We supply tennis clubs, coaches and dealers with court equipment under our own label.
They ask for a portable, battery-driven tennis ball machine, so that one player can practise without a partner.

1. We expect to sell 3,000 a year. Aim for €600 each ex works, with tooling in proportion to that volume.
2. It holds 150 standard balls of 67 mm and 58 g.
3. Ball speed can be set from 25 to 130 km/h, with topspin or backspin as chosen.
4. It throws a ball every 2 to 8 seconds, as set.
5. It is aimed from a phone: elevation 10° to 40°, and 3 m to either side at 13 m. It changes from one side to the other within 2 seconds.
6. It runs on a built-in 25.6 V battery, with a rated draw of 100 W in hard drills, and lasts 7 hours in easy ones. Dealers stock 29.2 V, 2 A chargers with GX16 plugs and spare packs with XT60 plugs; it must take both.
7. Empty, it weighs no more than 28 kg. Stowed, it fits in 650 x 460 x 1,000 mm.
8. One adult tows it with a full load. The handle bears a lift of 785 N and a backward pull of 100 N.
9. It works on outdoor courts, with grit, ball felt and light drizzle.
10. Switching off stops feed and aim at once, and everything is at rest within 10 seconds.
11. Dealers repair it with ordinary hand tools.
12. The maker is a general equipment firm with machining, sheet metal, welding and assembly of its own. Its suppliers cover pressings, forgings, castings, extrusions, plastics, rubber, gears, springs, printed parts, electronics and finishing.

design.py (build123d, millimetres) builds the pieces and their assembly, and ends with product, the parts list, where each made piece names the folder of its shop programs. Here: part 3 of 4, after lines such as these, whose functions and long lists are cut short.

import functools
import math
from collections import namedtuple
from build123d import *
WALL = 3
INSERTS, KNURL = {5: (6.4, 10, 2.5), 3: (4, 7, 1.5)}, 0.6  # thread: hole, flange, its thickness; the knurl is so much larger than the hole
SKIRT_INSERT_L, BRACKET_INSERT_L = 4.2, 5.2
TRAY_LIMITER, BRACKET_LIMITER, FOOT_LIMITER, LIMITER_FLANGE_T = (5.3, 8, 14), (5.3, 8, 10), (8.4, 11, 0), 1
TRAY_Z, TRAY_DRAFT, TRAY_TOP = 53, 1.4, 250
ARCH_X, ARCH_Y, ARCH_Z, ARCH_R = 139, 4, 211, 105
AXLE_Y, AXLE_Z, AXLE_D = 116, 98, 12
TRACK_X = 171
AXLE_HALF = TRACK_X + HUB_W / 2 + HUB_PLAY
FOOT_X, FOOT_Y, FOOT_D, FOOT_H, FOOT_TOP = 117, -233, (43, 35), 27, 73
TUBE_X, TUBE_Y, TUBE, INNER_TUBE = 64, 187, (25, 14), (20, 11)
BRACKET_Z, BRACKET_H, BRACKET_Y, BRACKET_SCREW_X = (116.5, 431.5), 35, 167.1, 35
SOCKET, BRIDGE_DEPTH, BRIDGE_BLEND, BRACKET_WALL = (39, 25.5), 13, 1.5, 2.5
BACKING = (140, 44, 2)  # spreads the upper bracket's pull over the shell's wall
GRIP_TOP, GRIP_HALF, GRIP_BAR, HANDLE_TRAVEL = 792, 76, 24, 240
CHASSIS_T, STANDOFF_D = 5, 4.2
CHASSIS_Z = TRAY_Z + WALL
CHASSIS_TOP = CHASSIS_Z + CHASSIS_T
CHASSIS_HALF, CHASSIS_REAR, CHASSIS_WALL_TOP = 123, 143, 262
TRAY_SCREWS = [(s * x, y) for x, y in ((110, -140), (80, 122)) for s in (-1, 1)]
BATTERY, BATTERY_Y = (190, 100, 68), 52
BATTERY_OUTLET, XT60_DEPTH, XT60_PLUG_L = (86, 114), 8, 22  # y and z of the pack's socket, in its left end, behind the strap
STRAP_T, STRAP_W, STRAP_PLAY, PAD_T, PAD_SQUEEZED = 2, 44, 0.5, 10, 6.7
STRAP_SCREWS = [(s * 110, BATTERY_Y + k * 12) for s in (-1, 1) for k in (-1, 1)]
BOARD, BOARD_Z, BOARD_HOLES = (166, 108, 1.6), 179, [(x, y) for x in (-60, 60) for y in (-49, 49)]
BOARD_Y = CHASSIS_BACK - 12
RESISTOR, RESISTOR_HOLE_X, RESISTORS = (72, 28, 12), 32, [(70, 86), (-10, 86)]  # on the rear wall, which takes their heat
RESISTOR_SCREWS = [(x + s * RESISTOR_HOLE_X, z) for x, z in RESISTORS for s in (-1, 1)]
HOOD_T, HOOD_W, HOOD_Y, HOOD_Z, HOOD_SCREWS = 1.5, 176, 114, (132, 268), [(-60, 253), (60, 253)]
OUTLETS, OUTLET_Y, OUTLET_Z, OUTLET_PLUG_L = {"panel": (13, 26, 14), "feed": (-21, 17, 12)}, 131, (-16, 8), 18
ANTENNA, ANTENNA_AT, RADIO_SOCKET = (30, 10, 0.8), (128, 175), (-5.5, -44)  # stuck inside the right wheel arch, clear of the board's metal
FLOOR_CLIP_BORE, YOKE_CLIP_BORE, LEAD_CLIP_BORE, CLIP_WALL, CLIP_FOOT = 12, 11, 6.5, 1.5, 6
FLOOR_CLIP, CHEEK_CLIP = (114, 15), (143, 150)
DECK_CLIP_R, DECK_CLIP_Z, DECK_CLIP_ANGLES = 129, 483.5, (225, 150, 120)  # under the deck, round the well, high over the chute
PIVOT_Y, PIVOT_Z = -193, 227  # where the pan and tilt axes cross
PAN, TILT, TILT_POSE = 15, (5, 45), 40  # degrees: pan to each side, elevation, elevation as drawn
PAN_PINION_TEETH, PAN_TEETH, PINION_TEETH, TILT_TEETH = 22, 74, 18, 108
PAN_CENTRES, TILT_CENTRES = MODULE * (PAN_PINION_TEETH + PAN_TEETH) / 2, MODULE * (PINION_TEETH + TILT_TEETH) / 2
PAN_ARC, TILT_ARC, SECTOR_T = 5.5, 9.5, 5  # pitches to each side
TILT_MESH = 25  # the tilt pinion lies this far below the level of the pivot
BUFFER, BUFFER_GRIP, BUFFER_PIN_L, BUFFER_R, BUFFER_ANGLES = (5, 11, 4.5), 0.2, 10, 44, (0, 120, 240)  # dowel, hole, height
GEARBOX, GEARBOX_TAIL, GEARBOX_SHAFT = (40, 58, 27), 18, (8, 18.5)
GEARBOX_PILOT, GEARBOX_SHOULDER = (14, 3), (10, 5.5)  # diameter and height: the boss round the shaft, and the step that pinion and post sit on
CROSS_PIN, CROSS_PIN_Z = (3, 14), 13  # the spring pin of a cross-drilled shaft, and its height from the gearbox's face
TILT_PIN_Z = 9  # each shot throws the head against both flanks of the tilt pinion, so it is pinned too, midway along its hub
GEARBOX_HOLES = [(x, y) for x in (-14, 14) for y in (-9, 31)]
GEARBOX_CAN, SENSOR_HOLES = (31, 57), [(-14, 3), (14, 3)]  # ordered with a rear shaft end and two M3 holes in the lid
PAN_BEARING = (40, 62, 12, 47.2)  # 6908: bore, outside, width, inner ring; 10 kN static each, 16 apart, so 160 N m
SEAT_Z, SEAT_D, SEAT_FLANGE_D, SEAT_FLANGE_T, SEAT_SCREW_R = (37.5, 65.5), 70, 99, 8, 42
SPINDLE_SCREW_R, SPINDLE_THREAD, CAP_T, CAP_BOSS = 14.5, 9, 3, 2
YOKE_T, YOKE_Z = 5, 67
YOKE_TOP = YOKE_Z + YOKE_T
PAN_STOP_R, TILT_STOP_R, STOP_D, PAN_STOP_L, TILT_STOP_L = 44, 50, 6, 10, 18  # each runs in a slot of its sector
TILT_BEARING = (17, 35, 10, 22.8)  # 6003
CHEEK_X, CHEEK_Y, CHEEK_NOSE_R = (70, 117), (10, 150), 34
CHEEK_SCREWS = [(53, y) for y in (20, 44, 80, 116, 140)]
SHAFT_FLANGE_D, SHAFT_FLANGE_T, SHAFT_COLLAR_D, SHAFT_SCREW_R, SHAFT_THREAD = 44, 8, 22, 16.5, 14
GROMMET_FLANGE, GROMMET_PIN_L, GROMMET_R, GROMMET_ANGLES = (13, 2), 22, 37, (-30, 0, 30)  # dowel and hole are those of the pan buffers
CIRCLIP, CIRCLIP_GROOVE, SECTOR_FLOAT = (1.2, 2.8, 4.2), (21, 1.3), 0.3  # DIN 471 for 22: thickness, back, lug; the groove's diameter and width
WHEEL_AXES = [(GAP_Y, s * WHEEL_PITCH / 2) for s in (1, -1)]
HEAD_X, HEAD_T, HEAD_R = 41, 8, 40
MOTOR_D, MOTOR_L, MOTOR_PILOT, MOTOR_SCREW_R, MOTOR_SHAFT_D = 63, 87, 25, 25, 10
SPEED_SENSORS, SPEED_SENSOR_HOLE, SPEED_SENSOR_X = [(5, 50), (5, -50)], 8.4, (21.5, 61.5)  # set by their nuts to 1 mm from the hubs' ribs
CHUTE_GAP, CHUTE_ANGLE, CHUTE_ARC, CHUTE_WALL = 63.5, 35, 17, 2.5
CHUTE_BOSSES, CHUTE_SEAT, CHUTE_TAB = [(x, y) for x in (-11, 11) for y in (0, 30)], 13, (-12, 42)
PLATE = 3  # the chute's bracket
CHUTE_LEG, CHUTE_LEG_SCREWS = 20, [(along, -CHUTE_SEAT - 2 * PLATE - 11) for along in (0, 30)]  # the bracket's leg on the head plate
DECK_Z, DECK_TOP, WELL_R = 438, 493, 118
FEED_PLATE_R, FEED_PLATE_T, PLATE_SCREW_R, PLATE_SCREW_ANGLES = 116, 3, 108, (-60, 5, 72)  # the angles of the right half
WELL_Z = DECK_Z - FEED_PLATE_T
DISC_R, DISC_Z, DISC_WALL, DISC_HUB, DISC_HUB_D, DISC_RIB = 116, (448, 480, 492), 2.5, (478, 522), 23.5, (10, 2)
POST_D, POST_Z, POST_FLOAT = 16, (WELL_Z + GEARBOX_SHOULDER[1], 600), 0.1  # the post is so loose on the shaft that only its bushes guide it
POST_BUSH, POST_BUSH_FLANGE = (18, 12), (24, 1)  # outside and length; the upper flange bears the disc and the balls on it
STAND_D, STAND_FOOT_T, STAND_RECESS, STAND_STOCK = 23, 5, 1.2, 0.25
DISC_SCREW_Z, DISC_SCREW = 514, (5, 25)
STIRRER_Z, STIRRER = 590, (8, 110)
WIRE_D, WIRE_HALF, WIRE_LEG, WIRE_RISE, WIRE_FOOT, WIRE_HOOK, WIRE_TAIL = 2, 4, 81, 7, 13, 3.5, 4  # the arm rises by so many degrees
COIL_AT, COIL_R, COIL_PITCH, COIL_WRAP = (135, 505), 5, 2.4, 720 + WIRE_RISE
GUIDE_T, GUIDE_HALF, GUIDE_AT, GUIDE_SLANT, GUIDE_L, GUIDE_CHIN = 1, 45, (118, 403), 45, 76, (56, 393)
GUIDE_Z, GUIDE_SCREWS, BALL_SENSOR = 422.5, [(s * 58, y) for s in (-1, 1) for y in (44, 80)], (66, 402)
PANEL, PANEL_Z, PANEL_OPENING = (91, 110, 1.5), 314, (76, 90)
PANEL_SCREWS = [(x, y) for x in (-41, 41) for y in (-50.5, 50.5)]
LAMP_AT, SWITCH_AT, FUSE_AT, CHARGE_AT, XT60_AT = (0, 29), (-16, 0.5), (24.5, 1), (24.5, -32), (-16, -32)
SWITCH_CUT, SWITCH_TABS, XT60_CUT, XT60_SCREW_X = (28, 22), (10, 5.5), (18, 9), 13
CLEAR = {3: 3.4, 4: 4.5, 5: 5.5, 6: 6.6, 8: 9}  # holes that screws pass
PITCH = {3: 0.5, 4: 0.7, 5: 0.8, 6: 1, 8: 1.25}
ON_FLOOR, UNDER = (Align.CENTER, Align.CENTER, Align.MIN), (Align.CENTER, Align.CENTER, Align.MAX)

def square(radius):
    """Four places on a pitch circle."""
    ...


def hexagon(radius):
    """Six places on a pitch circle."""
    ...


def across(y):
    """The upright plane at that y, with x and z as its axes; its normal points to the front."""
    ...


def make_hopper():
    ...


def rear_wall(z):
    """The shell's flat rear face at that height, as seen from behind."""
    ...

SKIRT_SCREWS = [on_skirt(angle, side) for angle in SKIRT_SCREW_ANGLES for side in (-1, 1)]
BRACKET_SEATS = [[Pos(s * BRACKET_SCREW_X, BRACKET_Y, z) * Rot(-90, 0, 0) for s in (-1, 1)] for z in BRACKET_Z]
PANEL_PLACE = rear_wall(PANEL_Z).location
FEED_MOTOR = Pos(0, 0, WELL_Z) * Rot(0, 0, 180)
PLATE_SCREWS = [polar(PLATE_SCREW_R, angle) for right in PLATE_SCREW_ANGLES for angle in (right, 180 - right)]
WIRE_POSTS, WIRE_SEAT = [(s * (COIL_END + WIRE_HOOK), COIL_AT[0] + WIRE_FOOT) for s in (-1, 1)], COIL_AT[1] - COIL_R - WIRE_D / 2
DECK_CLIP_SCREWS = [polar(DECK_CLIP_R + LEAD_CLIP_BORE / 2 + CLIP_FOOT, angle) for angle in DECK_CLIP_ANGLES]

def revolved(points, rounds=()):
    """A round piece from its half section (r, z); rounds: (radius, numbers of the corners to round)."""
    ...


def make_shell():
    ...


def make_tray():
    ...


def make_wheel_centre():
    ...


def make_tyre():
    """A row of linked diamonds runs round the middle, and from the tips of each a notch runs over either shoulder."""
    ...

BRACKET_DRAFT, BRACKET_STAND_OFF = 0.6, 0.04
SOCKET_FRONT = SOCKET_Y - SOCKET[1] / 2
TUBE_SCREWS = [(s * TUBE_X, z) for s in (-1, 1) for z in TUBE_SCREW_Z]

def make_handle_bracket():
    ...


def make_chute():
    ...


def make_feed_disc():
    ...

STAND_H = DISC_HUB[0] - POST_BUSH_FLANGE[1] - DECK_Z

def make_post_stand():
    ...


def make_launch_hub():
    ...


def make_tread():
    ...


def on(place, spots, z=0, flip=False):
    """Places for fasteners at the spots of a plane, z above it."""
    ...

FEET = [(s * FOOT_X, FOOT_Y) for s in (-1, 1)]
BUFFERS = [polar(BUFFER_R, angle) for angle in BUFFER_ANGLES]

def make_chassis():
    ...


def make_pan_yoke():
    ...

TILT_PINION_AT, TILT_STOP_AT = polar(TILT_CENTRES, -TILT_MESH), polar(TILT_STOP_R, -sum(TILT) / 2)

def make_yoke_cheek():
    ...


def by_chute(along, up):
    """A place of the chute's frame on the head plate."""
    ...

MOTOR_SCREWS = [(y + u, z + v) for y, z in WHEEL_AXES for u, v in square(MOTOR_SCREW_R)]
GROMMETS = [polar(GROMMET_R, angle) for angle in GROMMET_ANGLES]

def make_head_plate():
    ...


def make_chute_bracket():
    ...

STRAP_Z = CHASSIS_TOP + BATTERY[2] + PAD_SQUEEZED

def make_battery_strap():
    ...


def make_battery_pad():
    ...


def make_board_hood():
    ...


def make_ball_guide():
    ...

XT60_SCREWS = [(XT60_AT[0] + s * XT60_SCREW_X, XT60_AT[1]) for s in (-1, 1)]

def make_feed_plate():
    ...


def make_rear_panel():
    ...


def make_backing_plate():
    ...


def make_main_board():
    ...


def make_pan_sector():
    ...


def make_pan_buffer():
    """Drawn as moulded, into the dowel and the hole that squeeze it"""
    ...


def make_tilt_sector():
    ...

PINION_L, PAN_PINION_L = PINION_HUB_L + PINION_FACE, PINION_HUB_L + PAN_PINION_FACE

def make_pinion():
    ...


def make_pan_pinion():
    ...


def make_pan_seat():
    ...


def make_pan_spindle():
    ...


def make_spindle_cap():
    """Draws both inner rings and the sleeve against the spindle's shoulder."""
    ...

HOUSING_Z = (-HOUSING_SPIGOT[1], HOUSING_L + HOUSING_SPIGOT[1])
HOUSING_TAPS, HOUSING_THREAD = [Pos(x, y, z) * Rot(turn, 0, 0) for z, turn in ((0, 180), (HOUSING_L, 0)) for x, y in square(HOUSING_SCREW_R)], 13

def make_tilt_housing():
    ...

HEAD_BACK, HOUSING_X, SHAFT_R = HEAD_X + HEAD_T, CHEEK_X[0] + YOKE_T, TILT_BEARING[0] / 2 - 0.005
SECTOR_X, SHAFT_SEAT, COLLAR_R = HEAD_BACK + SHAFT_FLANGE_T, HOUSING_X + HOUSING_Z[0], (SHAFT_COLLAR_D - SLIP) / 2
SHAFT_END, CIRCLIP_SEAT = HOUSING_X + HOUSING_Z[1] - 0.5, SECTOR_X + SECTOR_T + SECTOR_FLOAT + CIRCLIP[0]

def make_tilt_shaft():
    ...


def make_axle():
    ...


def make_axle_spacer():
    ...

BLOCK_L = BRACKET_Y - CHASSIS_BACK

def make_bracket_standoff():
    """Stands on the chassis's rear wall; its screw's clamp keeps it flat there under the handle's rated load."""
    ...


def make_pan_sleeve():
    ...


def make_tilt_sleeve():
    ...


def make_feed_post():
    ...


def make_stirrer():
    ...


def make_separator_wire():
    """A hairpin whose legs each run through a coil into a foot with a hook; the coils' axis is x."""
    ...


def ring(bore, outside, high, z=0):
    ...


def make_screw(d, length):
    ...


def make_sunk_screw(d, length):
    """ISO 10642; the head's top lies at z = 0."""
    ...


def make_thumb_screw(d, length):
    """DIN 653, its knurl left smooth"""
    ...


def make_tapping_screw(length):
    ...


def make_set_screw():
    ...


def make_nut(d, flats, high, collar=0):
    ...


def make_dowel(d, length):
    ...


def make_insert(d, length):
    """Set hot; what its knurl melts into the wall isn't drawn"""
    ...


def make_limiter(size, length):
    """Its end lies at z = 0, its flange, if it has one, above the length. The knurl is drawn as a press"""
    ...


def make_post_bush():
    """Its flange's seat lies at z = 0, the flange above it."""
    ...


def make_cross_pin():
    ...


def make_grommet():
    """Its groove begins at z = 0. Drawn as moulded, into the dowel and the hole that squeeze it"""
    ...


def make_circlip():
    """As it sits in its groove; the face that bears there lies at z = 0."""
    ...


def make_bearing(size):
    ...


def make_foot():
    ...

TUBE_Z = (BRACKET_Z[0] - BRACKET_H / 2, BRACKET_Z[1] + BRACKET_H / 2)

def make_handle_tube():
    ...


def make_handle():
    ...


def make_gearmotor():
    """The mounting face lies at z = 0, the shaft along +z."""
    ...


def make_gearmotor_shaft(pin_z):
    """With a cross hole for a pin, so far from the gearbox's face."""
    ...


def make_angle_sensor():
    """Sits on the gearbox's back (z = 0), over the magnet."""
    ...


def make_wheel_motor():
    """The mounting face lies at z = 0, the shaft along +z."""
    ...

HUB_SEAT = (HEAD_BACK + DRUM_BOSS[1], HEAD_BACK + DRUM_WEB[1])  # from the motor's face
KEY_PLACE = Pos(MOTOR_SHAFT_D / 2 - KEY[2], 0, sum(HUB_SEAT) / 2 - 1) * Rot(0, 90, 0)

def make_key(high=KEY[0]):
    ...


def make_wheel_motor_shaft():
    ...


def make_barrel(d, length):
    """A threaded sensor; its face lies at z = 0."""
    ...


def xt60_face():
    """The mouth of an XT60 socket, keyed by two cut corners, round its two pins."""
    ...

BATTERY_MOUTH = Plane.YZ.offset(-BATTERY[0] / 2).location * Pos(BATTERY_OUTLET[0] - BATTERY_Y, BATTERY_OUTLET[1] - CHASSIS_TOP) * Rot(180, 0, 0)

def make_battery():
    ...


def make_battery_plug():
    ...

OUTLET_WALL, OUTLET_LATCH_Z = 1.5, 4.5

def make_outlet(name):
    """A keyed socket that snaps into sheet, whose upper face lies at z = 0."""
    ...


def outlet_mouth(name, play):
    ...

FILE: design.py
def make_outlet_plug(name):
    rear = OUTLETS[name][2] / 2 - OUTLET_WALL
    with BuildPart() as plug:
        extrude(outlet_mouth(name, 0), amount=OUTLET_PLUG_L)
        with BuildSketch(Plane.YZ):  # the latch's barb, and its thumb pad
            Polygon((rear - 1, OUTLET_LATCH_Z - 1), (rear, OUTLET_LATCH_Z - 1), (rear + 0.7, OUTLET_LATCH_Z + 1), (rear - 1, OUTLET_LATCH_Z + 1), align=None)
            with Locations((rear, OUTLET_PLUG_L - 4)):
                Rectangle(5, 6)
        extrude(amount=2.8, both=True)
    return plug.part


def make_brake_resistor():
    length, width, high = RESISTOR
    with BuildPart() as resistor:
        with BuildSketch():
            RectangleRounded(length, width, 3)
            with GridLocations(2 * RESISTOR_HOLE_X, 1, 2, 1):
                Circle(CLEAR[3] / 2, mode=Mode.SUBTRACT)
        extrude(amount=2)
        Box(length - 16, width - 2, high, align=ON_FLOOR)
    return resistor.part


def make_antenna():
    with BuildPart() as antenna:
        with BuildSketch():
            RectangleRounded(*ANTENNA[:2], 1)
        extrude(amount=-ANTENNA[2])
    return antenna.part


def make_clip(bore):
    """The foot lies on z = 0, the loop's axis along y above the origin."""
    r, screw = bore / 2 + CLIP_WALL, bore / 2 + CLIP_FOOT
    with BuildPart() as clip:
        with BuildSketch(Plane.XZ):
            with Locations((0, r)):
                Circle(r)
            Rectangle(screw + 5, 2, align=(Align.MAX, Align.MIN))
            with Locations((0, r)):
                Circle(bore / 2, mode=Mode.SUBTRACT)
        extrude(amount=5, both=True)
        with Locations((-screw, 0)):
            Cylinder(CLEAR[4] / 2, 6, mode=Mode.SUBTRACT)
    return clip.part


# The panel's fittings: z = 0 is the panel's face
def make_lamp():
    return revolved([(0, -18), (4, -18), (4, -14), (6, -14), (6, 0), (7.5, 0), (7, 1.5), (4.5, 1.5), (4, 4), (0, 4.5)], [(2.5, [8])])


def make_fuse_holder():
    with BuildPart() as holder:
        add(revolved([(0, -32), (5, -32), (5, -12), (6, -12), (6, 0), (9.5, 0), (9.5, 2.5), (8, 2.5), (7.5, 10), (0, 10)], [(1.5, [8])]))
        with Locations((0, 0, 10)):
            Box(1.5, 11, 3, mode=Mode.SUBTRACT)
    return holder.part


def make_charge_socket():
    """Takes a GX16 plug."""
    with BuildPart() as socket:
        add(revolved([(0, -15), (6, -15), (6, -10), (8, -10), (8, 0), (9.5, 0), (9.5, 1.5), (8, 1.5), (8, 6.5), (6.3, 6.5), (6.3, -3), (0, -3)]))
        with Locations((-3, 0, -3), (3, 0, -3)):
            Cylinder(0.9, 7, align=ON_FLOOR)
        with Locations((0, 6, -3)):  # key
            Box(2, 2, 9, align=ON_FLOOR)
    return socket.part


def make_switch():
    with BuildPart() as switch:
        with BuildSketch():
            RectangleRounded(*SWITCH_CUT, 0.5)
        extrude(amount=-20)
        with BuildSketch():
            RectangleRounded(SWITCH_CUT[0] + 5, SWITCH_CUT[1] + 3, 1.5)
        extrude(amount=2.5, taper=15)
        with BuildSketch(Plane.XZ):  # rocker
            Polygon((-11, 2), (11, 2), (11.5, 7.5), (0, 4.5), (-11, 3.5), align=None)
        extrude(amount=8, both=True)
        with Locations(*[(k * SWITCH_TABS[0], s * SWITCH_TABS[1], -20) for k in (-1, 0, 1) for s in (-1, 1)]):  # 6.3 tabs, a row for each pole
            Box(0.8, 6.3, 8, align=UNDER)
        with Locations(*[(0, s * SWITCH_CUT[1] / 2, -PANEL[2] - 0.02) for s in (-1, 1)]):  # barbs
            Box(10, 1.1, 3, align=UNDER)
    return switch.part


def make_battery_socket():
    """Takes an XT60 plug."""
    with BuildPart() as socket:
        with BuildSketch():
            RectangleRounded(35, 15, 3)
            with GridLocations(2 * XT60_SCREW_X, 1, 2, 1):
                Circle(CLEAR[3] / 2, mode=Mode.SUBTRACT)
        extrude(amount=2.5)
        with BuildSketch():
            RectangleRounded(*XT60_CUT, 0.5)
        extrude(amount=-14)
        with BuildSketch(Plane.XY.offset(2.5)):
            add(xt60_face())
        extrude(amount=-XT60_DEPTH, mode=Mode.SUBTRACT)
    return socket.part


# ================================================================ places
def beside(x):
    """The upright plane at that x, with y and z as its axes; its normal points to the right."""
    return Plane.YZ.offset(x).location


FLOOR, SIDES = Pos(), (-1, 1)
PAN_AXIS, PIVOT = Pos(0, PIVOT_Y), Pos(0, PIVOT_Y, PIVOT_Z)
HEAD = PIVOT * Rot(-TILT_POSE, 0, 0)
YOKE_SIDE, HEAD_SIDE = PIVOT * beside(0), HEAD * beside(0)
CHUTE = HEAD * Pos(0, *by_chute(0, 0)) * Rot(CHUTE_ANGLE, 0, 0)
WHEEL_MOTORS = on(HEAD_SIDE, WHEEL_AXES, HEAD_BACK, flip=True)
PAN_MOTOR = PAN_AXIS * Pos(-PAN_CENTRES, 0, YOKE_TOP) * Rot(0, 180, 0)
TILT_MOTOR = on(YOKE_SIDE, [TILT_PINION_AT], HOUSING_X, flip=True)[0]
AIM_MOTORS = [PAN_MOTOR, TILT_MOTOR]
AIM_SHAFTS = [PAN_MOTOR * Rot(0, 0, 180 / PAN_PINION_TEETH), TILT_MOTOR * Rot(0, 0, TILT_MESH % (360 / PINION_TEETH))]
PAN_BEARINGS = [PAN_AXIS * Pos(0, 0, z) for z in (SEAT_Z[0], SEAT_Z[1] - PAN_BEARING[2])]
TILT_BEARINGS = [YOKE_SIDE * Pos(0, 0, HOUSING_X + z) for z in (HOUSING_Z[0], HOUSING_Z[1] - TILT_BEARING[2])]
AXLE_SIDES = [Pos(0, AXLE_Y, AXLE_Z) * Rot(0, s * 90, 0) for s in SIDES]
BOARD_PLACE = across(BOARD_Y).location * Pos(0, BOARD_Z)
BRACKETS = [Pos(0, 0, BRACKET_Z[0]) * Rot(0, 180, 0), Pos(0, 0, BRACKET_Z[1])]
BALL_SENSOR_PLACE = Pos(0, *BALL_SENSOR) * Rot(0, -90, 0)
FLOOR_CLIPS = [Pos(s * FLOOR_CLIP[0], FLOOR_CLIP[1], CHASSIS_TOP) * Rot(0, 0, 90 - 90 * s) for s in (1, -1)]
CHEEK_CLIPS = [PAN_AXIS * beside(x) * Pos(*CHEEK_CLIP) * Rot(turn, 0, 90) for x, turn in ((CHEEK_X[1] + YOKE_T, 0), (CHEEK_X[1], 180))]
DECK_CLIPS = [Rot(0, 0, angle) * Pos(DECK_CLIP_R, 0, DECK_CLIP_Z) * Rot(0, 180, 0) for angle in DECK_CLIP_ANGLES]
CLIPS_ON_STEEL = list(zip([FLOOR_CLIPS[0], CHEEK_CLIPS[0], FLOOR_CLIPS[1], CHEEK_CLIPS[1]], [FLOOR_CLIP_BORE, YOKE_CLIP_BORE, LEAD_CLIP_BORE, LEAD_CLIP_BORE]))
BATTERY_PLACE, WALL_FRONT = Pos(0, BATTERY_Y, CHASSIS_TOP), across(CHASSIS_REAR).location
OUTLET_PLACES = {name: Pos(x, OUTLET_Y, HOOD_Z[1] + HOOD_T) for name, (x, _, _) in OUTLETS.items()}
PINIONS = [AIM_SHAFTS[0] * Pos(0, 0, GEARBOX_SHOULDER[1] + PAN_PINION_L) * Rot(180, 0, 0), AIM_SHAFTS[1] * Pos(0, 0, GEARBOX_SHOULDER[1])]  # the pan pinion's hub hangs through the chassis
PANEL_FACE = PANEL_PLACE * Pos(0, 0, PANEL[2])
ANTENNA_PLACE = Pos(ARCH_X - WALL - 1.5, 0, -10) * Rot(0, math.degrees(math.atan(4 / 250)), 0) * beside(0) * Pos(ANTENNA_AT[0], ANTENNA_AT[1] + 10)
PIN_PLACE, TILT_PIN_PLACE = (Pos(0, 0, z) * Rot(0, 90, 0) for z in (CROSS_PIN_Z, TILT_PIN_Z))
STAND = FEED_MOTOR * Pos(0, 0, FEED_PLATE_T)
BRACKET_CLAMP = BRACKET_STAND_OFF + BRACKET_WALL  # from a bracket's seat to its limiter's flange


def copies(name, count, first=1):
    return [f"{name}-{k}" for k in range(first, first + count)]


def put(names, way=(0, 0, 1), travel=30):
    return {"put": names.split(", ") if isinstance(names, str) else names, "from": [round(c, 4) for c in way], "travel": travel}


def group(name, *steps):
    return {"group": name, "steps": list(steps)}


def outward(place):
    return tuple(Plane(place).z_dir)


def spot(place, *point):
    return [round(c, 2) for c in (place * Pos(*point)).position]


def thread(d, start, end, male=False, pitch=None):
    return {"male": male, "d": d, "pitch": pitch or PITCH[d], "from": list(start), "to": list(end)}


def made(folder, material, finish, **more):
    return {"folder": folder, "material": material, "finish": finish, **more}


def bought(name, material, finish, grams, **more):
    return {"bought": name, "material": material, "finish": finish, "grams": grams, **more}


UP, DOWN, LEFT, RIGHT, FRONT, REAR = (0, 0, 1), (0, 0, -1), (-1, 0, 0), (1, 0, 0), (0, -1, 0), (0, 1, 0)

if __name__ == "__main__":
    pan_inner, pan_outer = make_bearing(PAN_BEARING)
    tilt_inner, tilt_outer = make_bearing(TILT_BEARING)
    gearmotor, drilled_shaft, cross_pin, set_screw, lead_clip = make_gearmotor(), make_gearmotor_shaft(CROSS_PIN_Z), make_cross_pin(), make_set_screw(), make_clip(LEAD_CLIP_BORE)
    skirt_insert, bracket_insert, panel_insert = make_insert(5, SKIRT_INSERT_L), make_insert(5, BRACKET_INSERT_L), make_insert(3, WALL)
    short_tapping, long_tapping, resistor = make_tapping_screw(9.5), make_tapping_screw(13), make_brake_resistor()
    bracket, tube, foot, spacer = make_handle_bracket(), make_handle_tube(), make_foot(), make_axle_spacer()
    centre, tyre, hub, tread, key = make_wheel_centre(), make_tyre(), make_launch_hub(), make_tread(), make_key()
    motor, rotor, angle_sensor, speed_sensor = make_wheel_motor(), make_wheel_motor_shaft(), make_angle_sensor(), make_barrel(8, SPEED_SENSOR_X[1] - SPEED_SENSOR_X[0])
    m3_nut, m8_nut, m8_thin_nut, m12_thin_nut = make_nut(3, 5.5, 2.4, 1.6), make_nut(8, 13, 6.8, 2.4), make_nut(8, 13, 4), make_nut(12, 17, 4)
    m5_washer, m4_thick_washer, m5_wide_washer, m6_wide_washer, magnet = ring(5.3, 10, 1), ring(4.3, 12, 1.6), ring(5.3, 15, 1.2), ring(6.4, 18, 1.6), make_dowel(6, 3)
    board_post, bracket_post, post_bush, buffer, buffer_pin = ring(3, STANDOFF_D, 12), make_bracket_standoff(), make_post_bush(), make_pan_buffer(), make_dowel(BUFFER[0], BUFFER_PIN_L)
    grommet, grommet_pin = make_grommet(), make_dowel(BUFFER[0], GROMMET_PIN_L)
    tray_limiter, foot_limiter, bracket_limiter = make_limiter(TRAY_LIMITER, WALL), make_limiter(FOOT_LIMITER, WALL), make_limiter(BRACKET_LIMITER, BRACKET_CLAMP)

    assembly = Compound(children=[
        FLOOR * make_tray(),  # Tray-1
        FLOOR * make_shell(),  # Shell-1
        FLOOR * make_hopper(),  # Hopper-1
        *[p * Pos(0, 0, -WALL - 0.03) * skirt_insert for p in SKIRT_SCREWS],  # Skirt insert
        *[p * make_screw(5, 10) for p in SKIRT_SCREWS],  # Skirt screw
        # chassis and running gear
        Pos(0, 0, CHASSIS_Z) * make_chassis(),  # Chassis-1
        *[p * tray_limiter for p in on(FLOOR, TRAY_SCREWS, CHASSIS_Z, flip=True)],  # Tray limiter
        *[p * make_screw(5, 10) for p in on(FLOOR, TRAY_SCREWS, TRAY_Z - LIMITER_FLANGE_T, flip=True)],  # Tray screw
        *[p * foot_limiter for p in on(FLOOR, FEET, CHASSIS_Z, flip=True)],  # Foot limiter
        *[p * foot for p in on(FLOOR, FEET)],  # Foot
        *[p * m8_nut for p in on(FLOOR, FEET, CHASSIS_TOP)],  # Foot nut
        AXLE_SIDES[1] * make_axle(),  # Axle-1
        *[p * Pos(0, 0, CHASSIS_HALF + 2 * CHASSIS_T) * spacer for p in AXLE_SIDES],  # Axle spacer
        *[p * Pos(0, 0, TRACK_X) * centre for p in AXLE_SIDES],  # Wheel centre
        *[p * Pos(0, 0, TRACK_X) * tyre for p in AXLE_SIDES],  # Tyre
        *[p * Pos(0, 0, AXLE_HALF) * m6_wide_washer for p in AXLE_SIDES],  # Axle washer
        *[p * Pos(0, 0, AXLE_HALF + 1.6) * make_screw(6, 12) for p in AXLE_SIDES],  # Axle screw
        # handle
        *[p * bracket for p in BRACKETS],  # Handle bracket
        *[Pos(s * TUBE_X, TUBE_Y) * tube for s in SIDES],  # Handle tube
        Pos(0, TUBE_Y) * make_handle(),  # Handle-1
        *[p * long_tapping for p in on(BRACKETS[0] * across(SOCKET_FRONT + 0.1).location, TUBE_SCREWS)],  # Tube screw
        *[p * bracket_limiter for seats in BRACKET_SEATS for p in seats],  # Bracket limiter
        *[p * Pos(0, 0, -BLOCK_L) * bracket_post for p in BRACKET_SEATS[0]],  # Bracket standoff
        *[p * Pos(0, 0, BRACKET_CLAMP + LIMITER_FLANGE_T) * make_screw(5, 30) for p in BRACKET_SEATS[0]],  # Standoff screw
        *[p * Pos(0, 0, -1) * m5_washer for p in BRACKET_SEATS[1]],  # Bracket washer
        *[p * Pos(0, 0, BRACKET_CLAMP + LIMITER_FLANGE_T) * make_screw(5, 12) for p in BRACKET_SEATS[1]],  # Bracket screw
        *[p * Pos(0, 0, -1) * bracket_insert for p in BRACKET_SEATS[1]],  # Bracket insert
        rear_wall(BRACKET_Z[1]).offset(-WALL - BACKING[2] - 0.03).location * make_backing_plate(),  # Backing plate-1
        # battery and board
        BATTERY_PLACE * make_battery(),  # Battery-1
        BATTERY_PLACE * BATTERY_MOUTH * make_battery_plug(),  # Battery plug-1
        Pos(0, BATTERY_Y, STRAP_Z - PAD_T) * make_battery_pad(),  # Battery pad-1
        Pos(0, BATTERY_Y, STRAP_Z) * make_battery_strap(),  # Battery strap-1
        *[p * make_screw(3, 6) for p in on(FLOOR, STRAP_SCREWS, CHASSIS_TOP + STRAP_T)],  # Strap screw
        *[p * board_post for p in on(BOARD_PLACE, BOARD_HOLES, -12)],  # Board standoff
        BOARD_PLACE * make_main_board(),  # Main board-1
        *[p * make_screw(3, 6) for p in on(BOARD_PLACE, BOARD_HOLES, BOARD[2])],  # Board screw
        *[p * resistor for p in on(WALL_FRONT, RESISTORS)],  # Brake resistor
        *[p * make_screw(3, 6) for p in on(WALL_FRONT, RESISTOR_SCREWS, 2)],  # Resistor screw
        Pos(0, OUTLET_Y, HOOD_Z[1]) * make_board_hood(),  # Board hood-1
        *[p * make_screw(3, 6) for p in on(WALL_FRONT, HOOD_SCREWS, -CHASSIS_T - HOOD_T, flip=True)],  # Hood screw
        OUTLET_PLACES["panel"] * make_outlet("panel"),  # Panel socket-1
        OUTLET_PLACES["panel"] * make_outlet_plug("panel"),  # Panel plug-1
        OUTLET_PLACES["feed"] * make_outlet("feed"),  # Feed socket-1
        OUTLET_PLACES["feed"] * make_outlet_plug("feed"),  # Feed plug-1
        ANTENNA_PLACE * make_antenna(),  # Antenna-1
        FLOOR_CLIPS[0] * make_clip(FLOOR_CLIP_BORE),  # Cable clip-1
        CHEEK_CLIPS[0] * make_clip(YOKE_CLIP_BORE),  # Yoke clip-1
        *[p * lead_clip for p in [FLOOR_CLIPS[1], CHEEK_CLIPS[1], *DECK_CLIPS]],  # Lead clip
        *[p * Pos(-bore / 2 - CLIP_FOOT, 0, 2) * make_screw(4, 6) for p, bore in CLIPS_ON_STEEL],  # Clip screw
        *[p * short_tapping for p in on(FLOOR, DECK_CLIP_SCREWS, DECK_CLIP_Z - 2, flip=True)],  # Deck screw
        # pan joint
        PAN_AXIS * make_pan_seat(),  # Pan seat-1
        PAN_AXIS * Pos(0, 0, CHASSIS_TOP) * Rot(0, 0, 180) * make_pan_sector(),  # Pan sector-1
        *[p * make_sunk_screw(5, 12) for p in on(PAN_AXIS, hexagon(SEAT_SCREW_R), CHASSIS_TOP)],  # Seat screw
        *[p * buffer_pin for p in on(PAN_AXIS, BUFFERS, CHASSIS_Z)],  # Buffer pin
        *[p * buffer for p in on(PAN_AXIS, BUFFERS, CHASSIS_TOP)],  # Pan buffer
        *[p * pan_outer for p in PAN_BEARINGS],  # Pan bearing outer
        *[p * pan_inner for p in PAN_BEARINGS],  # Pan bearing inner
        PAN_BEARINGS[0] * Pos(0, 0, PAN_BEARING[2]) * make_pan_sleeve(),  # Pan sleeve-1
        PAN_AXIS * make_pan_spindle(),  # Pan spindle-1
        PAN_BEARINGS[0] * make_spindle_cap(),  # Spindle cap-1
        PAN_BEARINGS[0] * Pos(0, 0, -CAP_T) * Rot(180, 0, 0) * make_sunk_screw(6, 16),  # Spindle end screw-1
        PAN_AXIS * Pos(0, 0, YOKE_Z) * make_pan_yoke(),  # Pan yoke-1
        *[p * make_sunk_screw(5, 12) for p in on(PAN_AXIS, hexagon(SPINDLE_SCREW_R), YOKE_TOP)],  # Spindle screw
        PAN_AXIS * Pos(-PAN_STOP_R, 0, YOKE_TOP - PAN_STOP_L) * make_dowel(STOP_D, PAN_STOP_L),  # Pan stop-1
        # aiming drives
        PAN_MOTOR * gearmotor,  # Pan gearmotor-1
        AIM_SHAFTS[0] * drilled_shaft,  # Pan gearmotor shaft-1
        PINIONS[0] * make_pan_pinion(),  # Pan pinion-1
        AIM_SHAFTS[0] * PIN_PLACE * cross_pin,  # Pinion pin-1
        TILT_MOTOR * gearmotor,  # Aim gearmotor-1
        AIM_SHAFTS[1] * make_gearmotor_shaft(TILT_PIN_Z),  # Aim gearmotor shaft-1
        PINIONS[1] * make_pinion(),  # Pinion-1
        AIM_SHAFTS[1] * TILT_PIN_PLACE * cross_pin,  # Pinion pin-2
        *[p * make_sunk_screw(4, 12) for m in AIM_MOTORS for p in on(m, GEARBOX_HOLES, YOKE_T)],  # Aim motor screw
        *[p * Pos(0, 0, -GEARBOX[2] - 3) * magnet for p in AIM_SHAFTS],  # Magnet
        *[p * Pos(0, 0, -GEARBOX[2]) * angle_sensor for p in AIM_MOTORS],  # Angle sensor
        *[p * make_screw(3, 8) for m in AIM_MOTORS for p in on(m, SENSOR_HOLES, -GEARBOX[2] - 2.5, flip=True)],  # Sensor screw
        # tilt joint
        YOKE_SIDE * Pos(0, 0, CHEEK_X[0]) * make_yoke_cheek(),  # Yoke cheek-1
        *[p * make_screw(5, 10) for p in on(PAN_AXIS, CHEEK_SCREWS, YOKE_TOP + YOKE_T)],  # Cheek screw
        YOKE_SIDE * Pos(*TILT_STOP_AT, HOUSING_X - TILT_STOP_L) * make_dowel(STOP_D, TILT_STOP_L),  # Tilt stop-1
        YOKE_SIDE * Pos(0, 0, HOUSING_X) * make_tilt_housing(),  # Tilt housing-1
        *[YOKE_SIDE * Pos(0, 0, HOUSING_X) * p * Pos(0, 0, YOKE_T) * make_screw(4, 16) for p in HOUSING_TAPS],  # Housing screw
        *[p * tilt_outer for p in TILT_BEARINGS],  # Tilt bearing outer
        *[p * tilt_inner for p in TILT_BEARINGS],  # Tilt bearing inner
        TILT_BEARINGS[0] * Pos(0, 0, TILT_BEARING[2]) * make_tilt_sleeve(),  # Tilt sleeve-1
        HEAD_SIDE * make_tilt_shaft(),  # Tilt shaft-1
        HEAD_SIDE * Pos(0, 0, HOUSING_X + HOUSING_Z[1]) * ring(8.4, 21, 4),  # Tilt washer-1
        HEAD_SIDE * Pos(0, 0, HOUSING_X + HOUSING_Z[1] + 4) * make_screw(8, 16),  # Tilt screw-1
        HEAD_SIDE * Pos(0, 0, SECTOR_X) * make_tilt_sector(),  # Tilt sector-1

        *[p * grommet for p in on(HEAD_SIDE, GROMMETS, SECTOR_X)],  # Sector grommet
        *[p * grommet_pin for p in on(HEAD_SIDE, GROMMETS, HEAD_X)],  # Grommet pin
        HEAD_SIDE * Pos(0, 0, CIRCLIP_SEAT) * make_circlip(),  # Sector circlip-1
        # head
        HEAD_SIDE * Pos(0, 0, HEAD_X) * make_head_plate(),  # Head plate-1
        *[p * make_screw(5, 14) for p in on(HEAD_SIDE, square(SHAFT_SCREW_R), HEAD_X, flip=True)],  # Head screw
        *[p * motor for p in WHEEL_MOTORS],  # Wheel motor
        *[p * rotor for p in WHEEL_MOTORS],  # Wheel motor rotor
        *[p * make_screw(5, 16) for p in on(HEAD_SIDE, MOTOR_SCREWS, HEAD_X, flip=True)],  # Motor screw
        *[p * KEY_PLACE * key for p in WHEEL_MOTORS],  # Key
        *[p * Pos(0, 0, HEAD_BACK) * hub for p in WHEEL_MOTORS],  # Launch hub
        *[p * Pos(0, 0, HEAD_BACK) * tread for p in WHEEL_MOTORS],  # Tread
        *[p * Pos(0, 0, HUB_SEAT[1]) * m5_wide_washer for p in WHEEL_MOTORS],  # Hub washer
        *[p * Pos(0, 0, HUB_SEAT[1] + 1.2) * make_screw(5, 10) for p in WHEEL_MOTORS],  # Hub screw
        *[p * speed_sensor for p in on(HEAD_SIDE, SPEED_SENSORS, SPEED_SENSOR_X[0])],  # Speed sensor
        *[p * m8_thin_nut for x in (HEAD_X - 4, HEAD_BACK) for p in on(HEAD_SIDE, SPEED_SENSORS, x)],  # Speed sensor nut
        CHUTE * Pos(0, 0, -CHUTE_SEAT - PLATE) * make_chute_bracket(),  # Chute bracket-1
        *[p * make_screw(5, 10) for p in on(CHUTE * beside(0), CHUTE_LEG_SCREWS, HEAD_X - PLATE, flip=True)],  # Chute bracket screw
        CHUTE * make_chute(),  # Chute-1
        *[p * long_tapping for p in on(CHUTE, CHUTE_BOSSES, -CHUTE_SEAT - PLATE, flip=True)],  # Chute screw
        # feeder
        FEED_MOTOR * gearmotor,  # Feed gearmotor-1
        FEED_MOTOR * drilled_shaft,  # Feed gearmotor shaft-1
        Pos(0, 0, WELL_Z) * make_feed_plate(),  # Feed plate-1
        *[p * long_tapping for p in on(FLOOR, PLATE_SCREWS, DECK_Z)],  # Plate screw
        STAND * make_post_stand(),  # Post stand-1
        *[p * post_bush for p in (STAND * Pos(0, 0, STAND_RECESS) * Rot(180, 0, 0), STAND * Pos(0, 0, STAND_H))],  # Post bush
        *[p * make_screw(4, 14) for p in on(STAND, GEARBOX_HOLES, STAND_FOOT_T)],  # Gearmotor screw
        FLOOR * make_feed_post(),  # Feed post-1
        FEED_MOTOR * PIN_PLACE * cross_pin,  # Post pin-1
        FLOOR * make_feed_disc(),  # Feed disc-1
        Pos(DISC_HUB_D / 2, 0, DISC_SCREW_Z) * beside(0) * make_thumb_screw(*DISC_SCREW),  # Disc screw-1
        Pos(0, 0, STIRRER_Z) * beside(0) * make_stirrer(),  # Stirrer-1
        Pos(0, 0, STIRRER_Z + STIRRER[0] / 2 + 5) * set_screw,  # Post set screw-1
        Pos(0, *COIL_AT) * make_separator_wire(),  # Separator wire-1
        *[p * m4_thick_washer for p in on(FLOOR, WIRE_POSTS, WIRE_SEAT + WIRE_D)],  # Wire washer
        *[p * long_tapping for p in on(FLOOR, WIRE_POSTS, WIRE_SEAT + WIRE_D + 1.6)],  # Wire screw
        Pos(0, *GUIDE_AT) * Rot(90 - GUIDE_SLANT, 0, 0) * make_ball_guide(),  # Ball guide-1
        *[p * short_tapping for p in on(FLOOR, GUIDE_SCREWS, GUIDE_Z - GUIDE_T, flip=True)],  # Guide screw
        BALL_SENSOR_PLACE * Pos(0, 0, GUIDE_HALF - 5) * make_barrel(12, 45),  # Ball sensor-1
        *[BALL_SENSOR_PLACE * Pos(0, 0, GUIDE_HALF + z) * m12_thin_nut for z in (-4, GUIDE_T)],  # Ball sensor nut
        # rear panel
        PANEL_PLACE * make_rear_panel(),  # Rear panel-1
        *[p * make_screw(3, 6) for p in on(PANEL_FACE, PANEL_SCREWS)],  # Panel screw
        *[p * panel_insert for p in on(PANEL_PLACE, PANEL_SCREWS, -0.02)],  # Panel insert
        PANEL_FACE * Pos(*LAMP_AT) * make_lamp(),  # Lamp-1
        PANEL_FACE * Pos(*SWITCH_AT) * make_switch(),  # Switch-1
        PANEL_FACE * Pos(*FUSE_AT) * make_fuse_holder(),  # Fuse holder-1
        *[p * m12_thin_nut for p in on(PANEL_PLACE, [LAMP_AT, FUSE_AT], flip=True)],  # Fitting nut
        PANEL_FACE * Pos(*CHARGE_AT) * make_charge_socket(),  # Charge socket-1
        PANEL_PLACE * Pos(*CHARGE_AT, -3) * make_nut(16, 19, 3),  # Socket nut-1
        PANEL_FACE * Pos(*XT60_AT) * make_battery_socket(),  # Battery socket-1
        *[p * make_screw(3, 8) for p in on(PANEL_FACE, XT60_SCREWS, 2.5)],  # Socket screw
        *[p * m3_nut for p in on(PANEL_PLACE, XT60_SCREWS, flip=True)],  # Socket locknut
    ])

    RED, BLACK, POWDER = "#c8281e plastic", "black plastic", "black paint"
    AIM_UNIT, FEED_UNIT = "DC motor with self-locking worm gear 5840, 24 V 8 W, 100:1, 20 rpm, 1.2 N m, cross-drilled shaft, rear shaft", "DC motor with self-locking worm gear 5840, 24 V 8 W, 300:1, 10 rpm, 3 N m, cross-drilled shaft"
    PAN_UNIT = f"{FEED_UNIT}, rear shaft"
    # Squeeze and recoil of a full shot put 1300 N on a wheel motor's front bearing, whose static rating is 3100 N
    WHEEL_UNIT = "brushed DC ball machine motor 63 mm, 24 V 100 W, 6500 rpm, 12 mm hardened shaft in two rubber-sealed 6201 ball bearings, for blows of 800 N at 50 mm"
    HANDLE_UNIT = "self-locking telescopic luggage handle with push-button release and end stops, 80 kg"
    gearbox_threads = [thread(4, (x, y, 0), (x, y, -8)) for x, y in GEARBOX_HOLES] + [thread(3, (x, y, -GEARBOX[2]), (x, y, 8 - GEARBOX[2])) for x, y in SENSOR_HOLES]
    insert_entry = lambda d, length, grams: bought(f"flanged heat-set insert M{d} x {length}, knurled, for a {INSERTS[d][0]} hole", "brass C360", "brass", grams, threads=[thread(d, (0, 0, 0), (0, 0, -length - INSERTS[d][2]))])
    limiter_entry = lambda size, length, grams: bought(f"knurled compression limiter {size[0]} x {size[1]} x {length}" + f", flange {size[2]}" * bool(size[2]), "steel", "zinc steel", grams)
    pin_entry = bought(f"spring pin ISO 8752 {CROSS_PIN[0]}x{CROSS_PIN[1]}", "steel", "blackened steel", 0.5)
    m12_nut_entry = bought("panel nut M12x1", "brass C360", "nickel", 4, threads=[thread(12, (0, 0, 0), (0, 0, 4), pitch=1)])
    screws = {
        "Skirt screw": "M5x10", "Tray screw": "M5x10", "Axle screw": "M6x12", "Bracket screw": "M5x12", "Standoff screw": "M5x30", "Strap screw": "M3x6", "Board screw": "M3x6", "Hood screw": "M3x6", "Resistor screw": "M3x6",
        "Clip screw": "M4x6", "Gearmotor screw": "M4x14", "Sensor screw": "M3x8", "Cheek screw": "M5x10", "Housing screw": "M4x16", "Tilt screw": "M8x16",
        "Head screw": "M5x14", "Motor screw": "M5x16", "Hub screw": "M5x10", "Chute bracket screw": "M5x10", "Panel screw": "M3x6", "Socket screw": "M3x8",
    }
    bright = ("Skirt screw", "Axle screw", "Bracket screw", "Standoff screw", "Panel screw", "Socket screw", "Head screw")
    standard = {
        "Foot nut": "ISO7040 M8", "Bracket washer": "ISO7089 M5", "Board standoff": "STANDOFF M3x12", "Buffer pin": f"ISO2338 {BUFFER[0]}x{BUFFER_PIN_L}", "Grommet pin": f"ISO2338 {BUFFER[0]}x{GROMMET_PIN_L}",
        "Tube screw": "TAPPING 4.2x13", "Chute screw": "TAPPING 4.2x13", "Wire screw": "TAPPING 4.2x13", "Plate screw": "TAPPING 4.2x13", "Guide screw": "TAPPING 4.2x9.5", "Deck screw": "TAPPING 4.2x9.5",
        "Seat screw": "ISO10642 M5x12", "Spindle screw": "ISO10642 M5x12", "Spindle end screw": "ISO10642 M6x16", "Aim motor screw": "ISO10642 M4x12",
        "Tilt bearing outer": "BEARING 6003", "Tilt bearing inner": "BEARING 6003", "Pan stop": f"ISO2338 {STOP_D}x{PAN_STOP_L}", "Tilt stop": f"ISO2338 {STOP_D}x{TILT_STOP_L}",
        "Post set screw": "ISO4026 M4x5", "Speed sensor nut": "ISO4035 M8x1", "Socket locknut": "ISO10511 M3",
    }
    PAN_BEARING_UNIT = "sealed ball bearing 6908, 40 x 62 x 12"
    pieces = {
        "Tray": made("tray", "ABS", BLACK),
        "Shell": made("shell", "ABS", RED),
        "Hopper": made("hopper", "ABS", RED),
        "Chassis": made("chassis", "mild steel S235", POWDER),
        "Axle": made("axle", "free-cutting steel 11SMnPb30", "zinc steel"),
        "Axle spacer": made("axle_spacer", "acetal (POM)", BLACK),
        "Wheel centre": made("wheel_centre", "PP", BLACK),
        "Tyre": made("tyre", "rubber NR", "black rubber"),
        "Handle bracket": made("handle_bracket", "PA6-GF30", BLACK),
        "Bracket standoff": made("bracket_standoff", "free-cutting steel 11SMnPb30", "zinc steel"),
        "Backing plate": made("backing_plate", "steel DC01", POWDER),
        "Battery pad": made("battery_pad", "foam", "black rubber"),
        "Battery strap": made("battery_strap", "steel DC01", POWDER),
        "Main board": made("main_board", "FR4", "green plastic"),
        "Board hood": made("board_hood", "aluminium 5052-H32", POWDER),
        "Pan seat": made("pan_seat", "aluminium 6061-T6", "aluminium"),
        "Pan sector": made("pan_sector", "steel C45", "blackened steel"),
        "Pan buffer": made("pan_buffer", "rubber NR", "black rubber"),
        "Pan pinion": made("pan_pinion", "steel C45", "blackened steel"),
        "Pan spindle": made("pan_spindle", "free-cutting steel 11SMnPb30", "blackened steel"),
        "Spindle cap": made("spindle_cap", "free-cutting steel 11SMnPb30", "blackened steel"),
        "Pan sleeve": made("pan_sleeve", "aluminium 6061-T6", "aluminium"),
        "Tilt sleeve": made("tilt_sleeve", "aluminium 6061-T6", "aluminium"),
        "Pan yoke": made("pan_yoke", "mild steel S235", POWDER),
        "Pinion": made("pinion", "steel C45", "blackened steel"),
        "Yoke cheek": made("yoke_cheek", "mild steel S235", POWDER),
        "Tilt housing": made("tilt_housing", "aluminium 6061-T6", "black anodised"),
        "Tilt shaft": made("tilt_shaft", "steel C45", "blackened steel"),
        "Tilt sector": made("tilt_sector", "steel C45", "blackened steel"),
        "Head plate": made("head_plate", "aluminium 6061-T6", POWDER),
        "Chute bracket": made("chute_bracket", "mild steel S235", POWDER),
        "Launch hub": made("launch_hub", "aluminium A380", POWDER),
        "Tread": made("tread", "TPU", "black rubber"),
        "Chute": made("chute", "ABS", BLACK),
        "Feed plate": made("feed_plate", "aluminium 5052-H32", "black anodised"),
        "Post stand": made("post_stand", "aluminium A380", "aluminium"),
        "Feed post": made("feed_post", "aluminium 6061-T6", "aluminium"),
        "Feed disc": made("feed_disc", "ABS", BLACK),
        "Stirrer": made("stirrer", "stainless steel 304", "stainless steel"),
        "Separator wire": made("separator_wire", "stainless spring steel 301", "stainless steel"),
        "Ball guide": made("ball_guide", "steel DC01", POWDER),
        "Rear panel": made("rear_panel", "aluminium 5052-H32", POWDER),
        **{name: {"bought": f"ISO7380 {size}", "finish": "stainless steel" if name in bright else "blackened steel"} for name, size in screws.items()},
        **{name: {"bought": size} for name, size in standard.items()},
        "Skirt insert": insert_entry(5, SKIRT_INSERT_L, 2),
        "Bracket insert": insert_entry(5, BRACKET_INSERT_L, 2.4),
        "Panel insert": insert_entry(3, WALL, 0.6),
        "Foot": bought("machine foot, 43 mm rubber cone on a collared M8 steel stud", "steel", "black rubber", 70, threads=[thread(8, (0, 0, TRAY_Z), (0, 0, FOOT_TOP), male=True)]),
        "Axle washer": bought("wide washer ISO 7093 for M6", "steel", "blackened steel", 3),
        "Tilt washer": bought("thick washer DIN 7349 for M8", "steel", "blackened steel", 9),
        "Hub washer": bought("wide washer ISO 7093 for M5", "steel", "blackened steel", 1.5),
        "Wire washer": bought("thick washer DIN 7349 for M4", "stainless steel 304", "stainless steel", 1.2),
        "Pan bearing outer": bought(PAN_BEARING_UNIT, "steel", "steel", 70),
        "Pan bearing inner": bought(PAN_BEARING_UNIT, "steel", "steel", 42),
        "Tray limiter": limiter_entry(TRAY_LIMITER, WALL, 1.7),
        "Foot limiter": limiter_entry(FOOT_LIMITER, WALL, 1),
        "Bracket limiter": limiter_entry(BRACKET_LIMITER, BRACKET_WALL, 1),
        "Post pin": pin_entry,
        "Pinion pin": pin_entry,
        "Sector grommet": bought(f"anti-vibration grommet, NBR 50 Shore A, for a {BUFFER[0]} mm pin and an {BUFFER[1]} mm hole in {SECTOR_T} mm plate", "rubber NBR", "black rubber", 0.9),
        "Sector circlip": bought(f"circlip DIN 471 {SHAFT_COLLAR_D}x{CIRCLIP[0]}", "spring steel", "blackened steel", 1.5, flexible=True),
        "Post bush": bought(f"dry-running polymer flanged bush {POST_D} x {POST_BUSH[0]} x {POST_BUSH[1]}", "plastic", "dark grey plastic", 1.3),
        "Disc screw": bought("knurled thumb screw DIN 653 M5x25", "stainless steel 304", "stainless steel", 13, threads=[thread(DISC_SCREW[0], (0, 0, 0), (0, 0, -DISC_SCREW[1]), male=True)]),
        "Magnet": bought("NdFeB disc magnet 6 x 3, magnetised across its diameter", "steel", "nickel", 0.6),
        "Antenna": bought("self-adhesive 2.4 GHz antenna with U.FL lead", "plastic", BLACK, 2),
        "Key": bought("parallel key DIN 6885 A 3x3x16", "steel", "steel", 1),
        "Handle tube": bought(HANDLE_UNIT, "aluminium", POWDER, 140),
        "Handle": bought(HANDLE_UNIT, "aluminium", POWDER, 420),
        "Battery": bought("LiFePO4 battery pack 25.6 V 10 Ah, with 20 A protection board, thermistor and XT60 socket", "plastic", "dark blue plastic", 2300),
        "Battery plug": bought("XT60 plug, 30 A", "PA6", "yellow plastic", 4),
        "Panel socket": bought("snap-in wire-to-wire socket, 8 poles, 23 A, keyed", "PA6", BLACK, 8),
        "Panel plug": bought("latching wire-to-wire plug, 8 poles, 23 A, keyed", "PA6", BLACK, 6),
        "Feed socket": bought("snap-in wire-to-wire socket, 6 poles, 5 A, keyed", "PA6", "white plastic", 4),
        "Feed plug": bought("latching wire-to-wire plug, 6 poles, 5 A, keyed", "PA6", "white plastic", 3),
        "Brake resistor": bought("aluminium-cased brake resistor 2.7 ohm 50 W, with leads", "aluminium", "aluminium", 45),
        **{name: bought(f"P-clip {bore} mm, nylon", "PA6", BLACK, 1.5) for name, bore in (("Cable clip", FLOOR_CLIP_BORE), ("Yoke clip", YOKE_CLIP_BORE), ("Lead clip", LEAD_CLIP_BORE))},
        "Pan gearmotor": bought(PAN_UNIT, "steel", "dark grey paint", 350, threads=gearbox_threads),
        "Pan gearmotor shaft": bought(PAN_UNIT, "steel", "steel", 20),
        "Aim gearmotor": bought(AIM_UNIT, "steel", "dark grey paint", 350, threads=gearbox_threads),
        "Aim gearmotor shaft": bought(AIM_UNIT, "steel", "steel", 20),
        "Feed gearmotor": bought(FEED_UNIT, "steel", "dark grey paint", 350, threads=gearbox_threads),
        "Feed gearmotor shaft": bought(FEED_UNIT, "steel", "steel", 20),
        "Angle sensor": bought("magnetic angle sensor AS5600, 3.3 V, analogue, in a flanged case", "plastic", BLACK, 8),
        "Wheel motor": bought(WHEEL_UNIT, "steel", POWDER, 1030, threads=[thread(5, (x, y, 0), (x, y, -9)) for x, y in square(MOTOR_SCREW_R)]),
        "Wheel motor rotor": bought(WHEEL_UNIT, "steel", "steel", 120, threads=[thread(5, (0, 0, HUB_SEAT[1] - 0.5), (0, 0, HUB_SEAT[1] - 11.5))]),
        "Speed sensor": bought("inductive sensor M8x1 for all metals, NPN, 10 to 30 V, 4 kHz, 2 mm range", "brass C360", "nickel", 15, threads=[thread(8, (0, 0, 0), (0, 0, 36), True, 1)]),
        "Ball sensor": bought("diffuse photoelectric sensor M12x1, blind beyond 50 mm, NPN, 10 to 30 V", "plastic", BLACK, 20, threads=[thread(12, (0, 0, 0), (0, 0, 41), True, 1)]),
        "Ball sensor nut": m12_nut_entry,
        "Fitting nut": m12_nut_entry,
        "Lamp": bought("panel lamp 12 mm, green LED 24 V 10 mA", "plastic", "#30c040 plastic", 6, threads=[thread(12, (0, 0, 0), (0, 0, -14), True, 1)]),
        "Switch": bought("rocker switch on-off-on, two poles, 30 V DC 20 A, snap-in", "plastic", BLACK, 18),
        "Fuse holder": bought("panel fuse holder 5x20 for 16 A, with slow 15 A fuse", "plastic", BLACK, 9, threads=[thread(12, (0, 0, 0), (0, 0, -12), True, 1)]),
        "Charge socket": bought("GX16 socket, 2 pins, 5 A, for a 29.2 V 2 A charger", "zinc", "nickel", 12, threads=[thread(16, (0, 0, 0), (0, 0, -10), True, 1)]),
        "Socket nut": bought("panel nut M16x1", "brass C360", "nickel", 3, threads=[thread(16, (0, 0, 0), (0, 0, 3), pitch=1)]),
        "Battery socket": bought("XT60E panel socket, 30 A, for an outside battery", "plastic", BLACK, 8),
    }

    launch_wheel = ["Wheel motor rotor", "Key", "Launch hub", "Tread", "Hub washer", "Hub screw"]
    bodies = {
        "frame": ["Tray-1"],
        "yoke": [
            "Pan yoke-1", "Pan spindle-1", "Pan sleeve-1", "Spindle cap-1", "Spindle end screw-1", "Pan stop-1", "Yoke cheek-1", "Tilt stop-1", "Tilt housing-1", "Yoke clip-1", "Lead clip-2", "Clip screw-2", "Clip screw-4",
            "Pan gearmotor-1", "Aim gearmotor-1", *copies("Pan bearing inner", 2), *copies("Spindle screw", 6), *copies("Aim motor screw", 8), *copies("Angle sensor", 2),
            *copies("Sensor screw", 4), *copies("Cheek screw", 5), *copies("Housing screw", 8), *copies("Tilt bearing outer", 2),
        ],
        "head": [
            "Head plate-1", "Tilt shaft-1", "Tilt sleeve-1", "Tilt washer-1", "Tilt screw-1", "Tilt sector-1", "Chute bracket-1", "Chute-1", *copies("Tilt bearing inner", 2), *copies("Head screw", 4),
            "Sector circlip-1", *copies("Sector grommet", 3), *copies("Grommet pin", 3),
            *copies("Wheel motor", 2), *copies("Motor screw", 8), *copies("Speed sensor", 2), *copies("Speed sensor nut", 4), *copies("Chute bracket screw", 2), *copies("Chute screw", 4),
        ],
        "upper wheel": [f"{name}-1" for name in launch_wheel],
        "lower wheel": [f"{name}-2" for name in launch_wheel],
        "pan pinion": ["Pan gearmotor shaft-1", "Pan pinion-1", "Pinion pin-1", "Magnet-1"],
        "tilt pinion": ["Aim gearmotor shaft-1", "Pinion-1", "Pinion pin-2", "Magnet-2"],
        "disc": ["Feed disc-1", "Feed gearmotor shaft-1", "Feed post-1", "Post pin-1", "Disc screw-1", "Stirrer-1", "Post set screw-1"],
        "handle": ["Handle-1"],
        "left wheel": ["Wheel centre-1", "Tyre-1"],
        "right wheel": ["Wheel centre-2", "Tyre-2"],
    }

    def hinge(name, base, moves, place, axis, **more):
        return {"name": name, "type": "hinge", "on": base, "moves": moves, "at": spot(place, 0, 0, 0), "axis": list(axis), **more}

    joints = [
        hinge("pan", "frame", "yoke", PAN_BEARINGS[1], UP, range=[-PAN, PAN]),
        hinge("tilt", "yoke", "head", TILT_BEARINGS[0], LEFT, range=[a - TILT_POSE for a in TILT], holds_by=["Aim gearmotor-1", "Aim gearmotor shaft-1"]),
        hinge("pan pinion", "yoke", "pan pinion", PAN_MOTOR, UP),
        hinge("tilt pinion", "yoke", "tilt pinion", TILT_MOTOR, LEFT),
        hinge("upper wheel", "head", "upper wheel", WHEEL_MOTORS[0], LEFT),
        hinge("lower wheel", "head", "lower wheel", WHEEL_MOTORS[1], RIGHT),
        hinge("feed", "frame", "disc", FEED_MOTOR, UP),
        hinge("left wheel", "frame", "left wheel", AXLE_SIDES[0] * Pos(0, 0, TRACK_X), RIGHT),
        hinge("right wheel", "frame", "right wheel", AXLE_SIDES[1] * Pos(0, 0, TRACK_X), RIGHT),
        {"name": "handle", "type": "slide", "on": "frame", "moves": "handle", "at": [TUBE_X, TUBE_Y, TUBE_Z[1]], "axis": list(UP), "range": [0, HANDLE_TRAVEL], "holds_by": ["Handle-1", "Handle tube-1"]},
    ]

    pressed_in = {
        "Chassis-1": [*copies("Board standoff", 4), *copies("Buffer pin", 3)],
        "Tray-1": [*copies("Skirt insert", 6), *copies("Tray limiter", 4), *copies("Foot limiter", 2)],
        **{f"Handle bracket-{k}": copies("Bracket limiter", 2, 2 * k - 1) for k in (1, 2)},
        "Shell-1": [*copies("Bracket insert", 2), *copies("Panel insert", 4)],
        "Pan seat-1": copies("Pan bearing outer", 2),
        "Tilt housing-1": copies("Tilt bearing outer", 2),
        "Pan sector-1": copies("Pan buffer", 3),
        **{f"Buffer pin-{k}": [f"Pan buffer-{k}"] for k in (1, 2, 3)},
        "Head plate-1": copies("Grommet pin", 3),
        "Tilt sector-1": copies("Sector grommet", 3),
        **{f"Grommet pin-{k}": [f"Sector grommet-{k}"] for k in (1, 2, 3)},
        "Pan yoke-1": ["Pan stop-1"],
        "Pan pinion-1": ["Pinion pin-1"],
        "Pinion-1": ["Pinion pin-2"],
        "Post stand-1": copies("Post bush", 2),
        "Yoke cheek-1": ["Tilt stop-1"],
        "Feed post-1": ["Post pin-1"],
        "Battery-1": ["Battery plug-1"],  # held by its contact springs
        **{f"Wheel centre-{k}": [f"Tyre-{k}"] for k in (1, 2)},  # stretched over the rim and its bead
    }
    thread_locked = {
        "Chassis-1": [*copies("Standoff screw", 2), *copies("Tray screw", 4)],
        **{f"Bracket insert-{k}": [f"Bracket screw-{k}"] for k in (1, 2)},
        "Axle-1": copies("Axle screw", 2),
        "Pan seat-1": copies("Seat screw", 6),
        "Pan spindle-1": ["Spindle end screw-1", *copies("Spindle screw", 6)],
        "Pan yoke-1": copies("Cheek screw", 5),
        "Tilt housing-1": copies("Housing screw", 8),
        "Tilt shaft-1": ["Tilt screw-1", *copies("Head screw", 4)],
        "Head plate-1": copies("Chute bracket screw", 2),
        "Feed post-1": ["Post set screw-1"],
        "Feed gearmotor-1": copies("Gearmotor screw", 4),
        "Pan gearmotor-1": copies("Aim motor screw", 4),
        "Aim gearmotor-1": copies("Aim motor screw", 4, 5),
        **{f"Wheel motor-{k}": copies("Motor screw", 4, 4 * k - 3) for k in (1, 2)},
        **{f"Wheel motor rotor-{k}": [f"Hub screw-{k}"] for k in (1, 2)},
    }
    joins = [
        *[[piece, seat, "press"] for seat, held in pressed_in.items() for piece in held],
        *[[f"Tread-{k}", f"Launch hub-{k}", "overmould"] for k in (1, 2)],
        ["Magnet-1", "Pan gearmotor shaft-1", "glue"],
        ["Magnet-2", "Aim gearmotor shaft-1", "glue"],
        *[[screw, seat, "glue"] for seat, held in thread_locked.items() for screw in held],  # a thread locker that a hex key undoes
        ["Battery pad-1", "Battery strap-1", "glue"],
        ["Antenna-1", "Tray-1", "glue"],
        ["Switch-1", "Rear panel-1", "snap"],
        ["Sector circlip-1", "Tilt shaft-1", "snap"],
        *[[f"{name} socket-1", "Board hood-1", "snap"] for name in ("Panel", "Feed")],
        *[[f"{name} plug-1", f"{name} socket-1", "snap"] for name in ("Panel", "Feed")],
        ["Hopper-1", "Shell-1", "rests"],  # its collar slips over the neck, and it lifts off by hand
    ]

    def aim_drive(k, pinion):
        """A gearmotor's fittings, once it is seated."""
        front, back = outward(AIM_MOTORS[k - 1]), outward(AIM_MOTORS[k - 1] * Rot(180, 0, 0))
        return [
            put(copies("Aim motor screw", 4, 4 * k - 3), front, 15), put(pinion, front, 20), put(f"Pinion pin-{k}", outward(PINIONS[k - 1] * PIN_PLACE), 18),
            put(f"Magnet-{k}", back, 5), put(f"Angle sensor-{k}", back, 8), put(copies("Sensor screw", 2, 2 * k - 1), back, 10),
        ]

    def bearing_pair(joint, first, second):
        rings = lambda k, way: put(f"{joint} bearing outer-{k}, {joint} bearing inner-{k}", way, 15)
        return [rings(1, first), put(f"{joint} sleeve-1", second, 50), rings(2, second)]

    astern, inside = outward(PANEL_PLACE), outward(PANEL_PLACE * Rot(180, 0, 0))
    order = [
        *[group(f"launch wheel {k}", put(f"Launch hub-{k}"), {"put": [f"Tread-{k}"], "in_place": "poured"}) for k in (1, 2)],  # injected round the primed hub, then turned and balanced with it
        group("tilt sector", put("Tilt sector-1"), put(copies("Sector grommet", 3), RIGHT, 12)),
        group(
            "head", put("Head plate-1"), put(copies("Grommet pin", 3), RIGHT), put("Tilt shaft-1", RIGHT), put(copies("Head screw", 4), LEFT), put("@tilt sector", RIGHT, 90), put("Sector circlip-1", RIGHT, 70),
            *[put(f"Wheel motor-{k}, Wheel motor rotor-{k}", RIGHT, 70) for k in (1, 2)], put(copies("Motor screw", 8), LEFT),
            put(copies("Speed sensor", 2), RIGHT), put(copies("Speed sensor nut", 2), LEFT), put(copies("Speed sensor nut", 2, 3), RIGHT),
            put(copies("Key", 2), outward(WHEEL_MOTORS[0] * KEY_PLACE), 6), *[put(f"@launch wheel {k}", LEFT, 50) for k in (1, 2)],
            put(copies("Hub washer", 2), LEFT), put(copies("Hub screw", 2), LEFT), put("Chute bracket-1", LEFT, 80), put(copies("Chute bracket screw", 2), LEFT),
            put("Chute-1", outward(CHUTE * Rot(-90, 0, 0)), 130), put(copies("Chute screw", 4), outward(CHUTE * Rot(180, 0, 0))),
        ),
        group("tilt bearing", put("Tilt housing-1"), *bearing_pair("Tilt", LEFT, RIGHT)),
        group("cheek", put("Yoke cheek-1"), put("Tilt stop-1", LEFT), put("Aim gearmotor-1, Aim gearmotor shaft-1", RIGHT), *aim_drive(2, "Pinion-1"), put("@tilt bearing", RIGHT), put(copies("Housing screw", 4), LEFT)),
        group(
            "turret", put("Pan yoke-1"), put("Pan stop-1", DOWN), put("Pan spindle-1", DOWN), put(copies("Spindle screw", 6)), put("Lead clip-2", LEFT), put("Clip screw-4", LEFT),
            put("@cheek", LEFT, 60), put(copies("Cheek screw", 5)), put(copies("Housing screw", 4, 5), RIGHT), put("@head", LEFT, 240), put("Tilt washer-1", RIGHT), put("Tilt screw-1", RIGHT),
            put("Pan gearmotor-1, Pan gearmotor shaft-1", UP, 25), *aim_drive(1, "Pan pinion-1"), put("Yoke clip-1", RIGHT), put("Clip screw-2", RIGHT),
        ),
        group("pan bearing", put("Pan seat-1"), *bearing_pair("Pan", DOWN, UP)),
        group("pan sector", put("Pan sector-1"), put(copies("Pan buffer", 3), UP, 10)),
        group("strap", put("Battery strap-1"), put("Battery pad-1", DOWN, 80)),
        group("hood", put("Board hood-1"), put("Panel socket-1, Feed socket-1")),
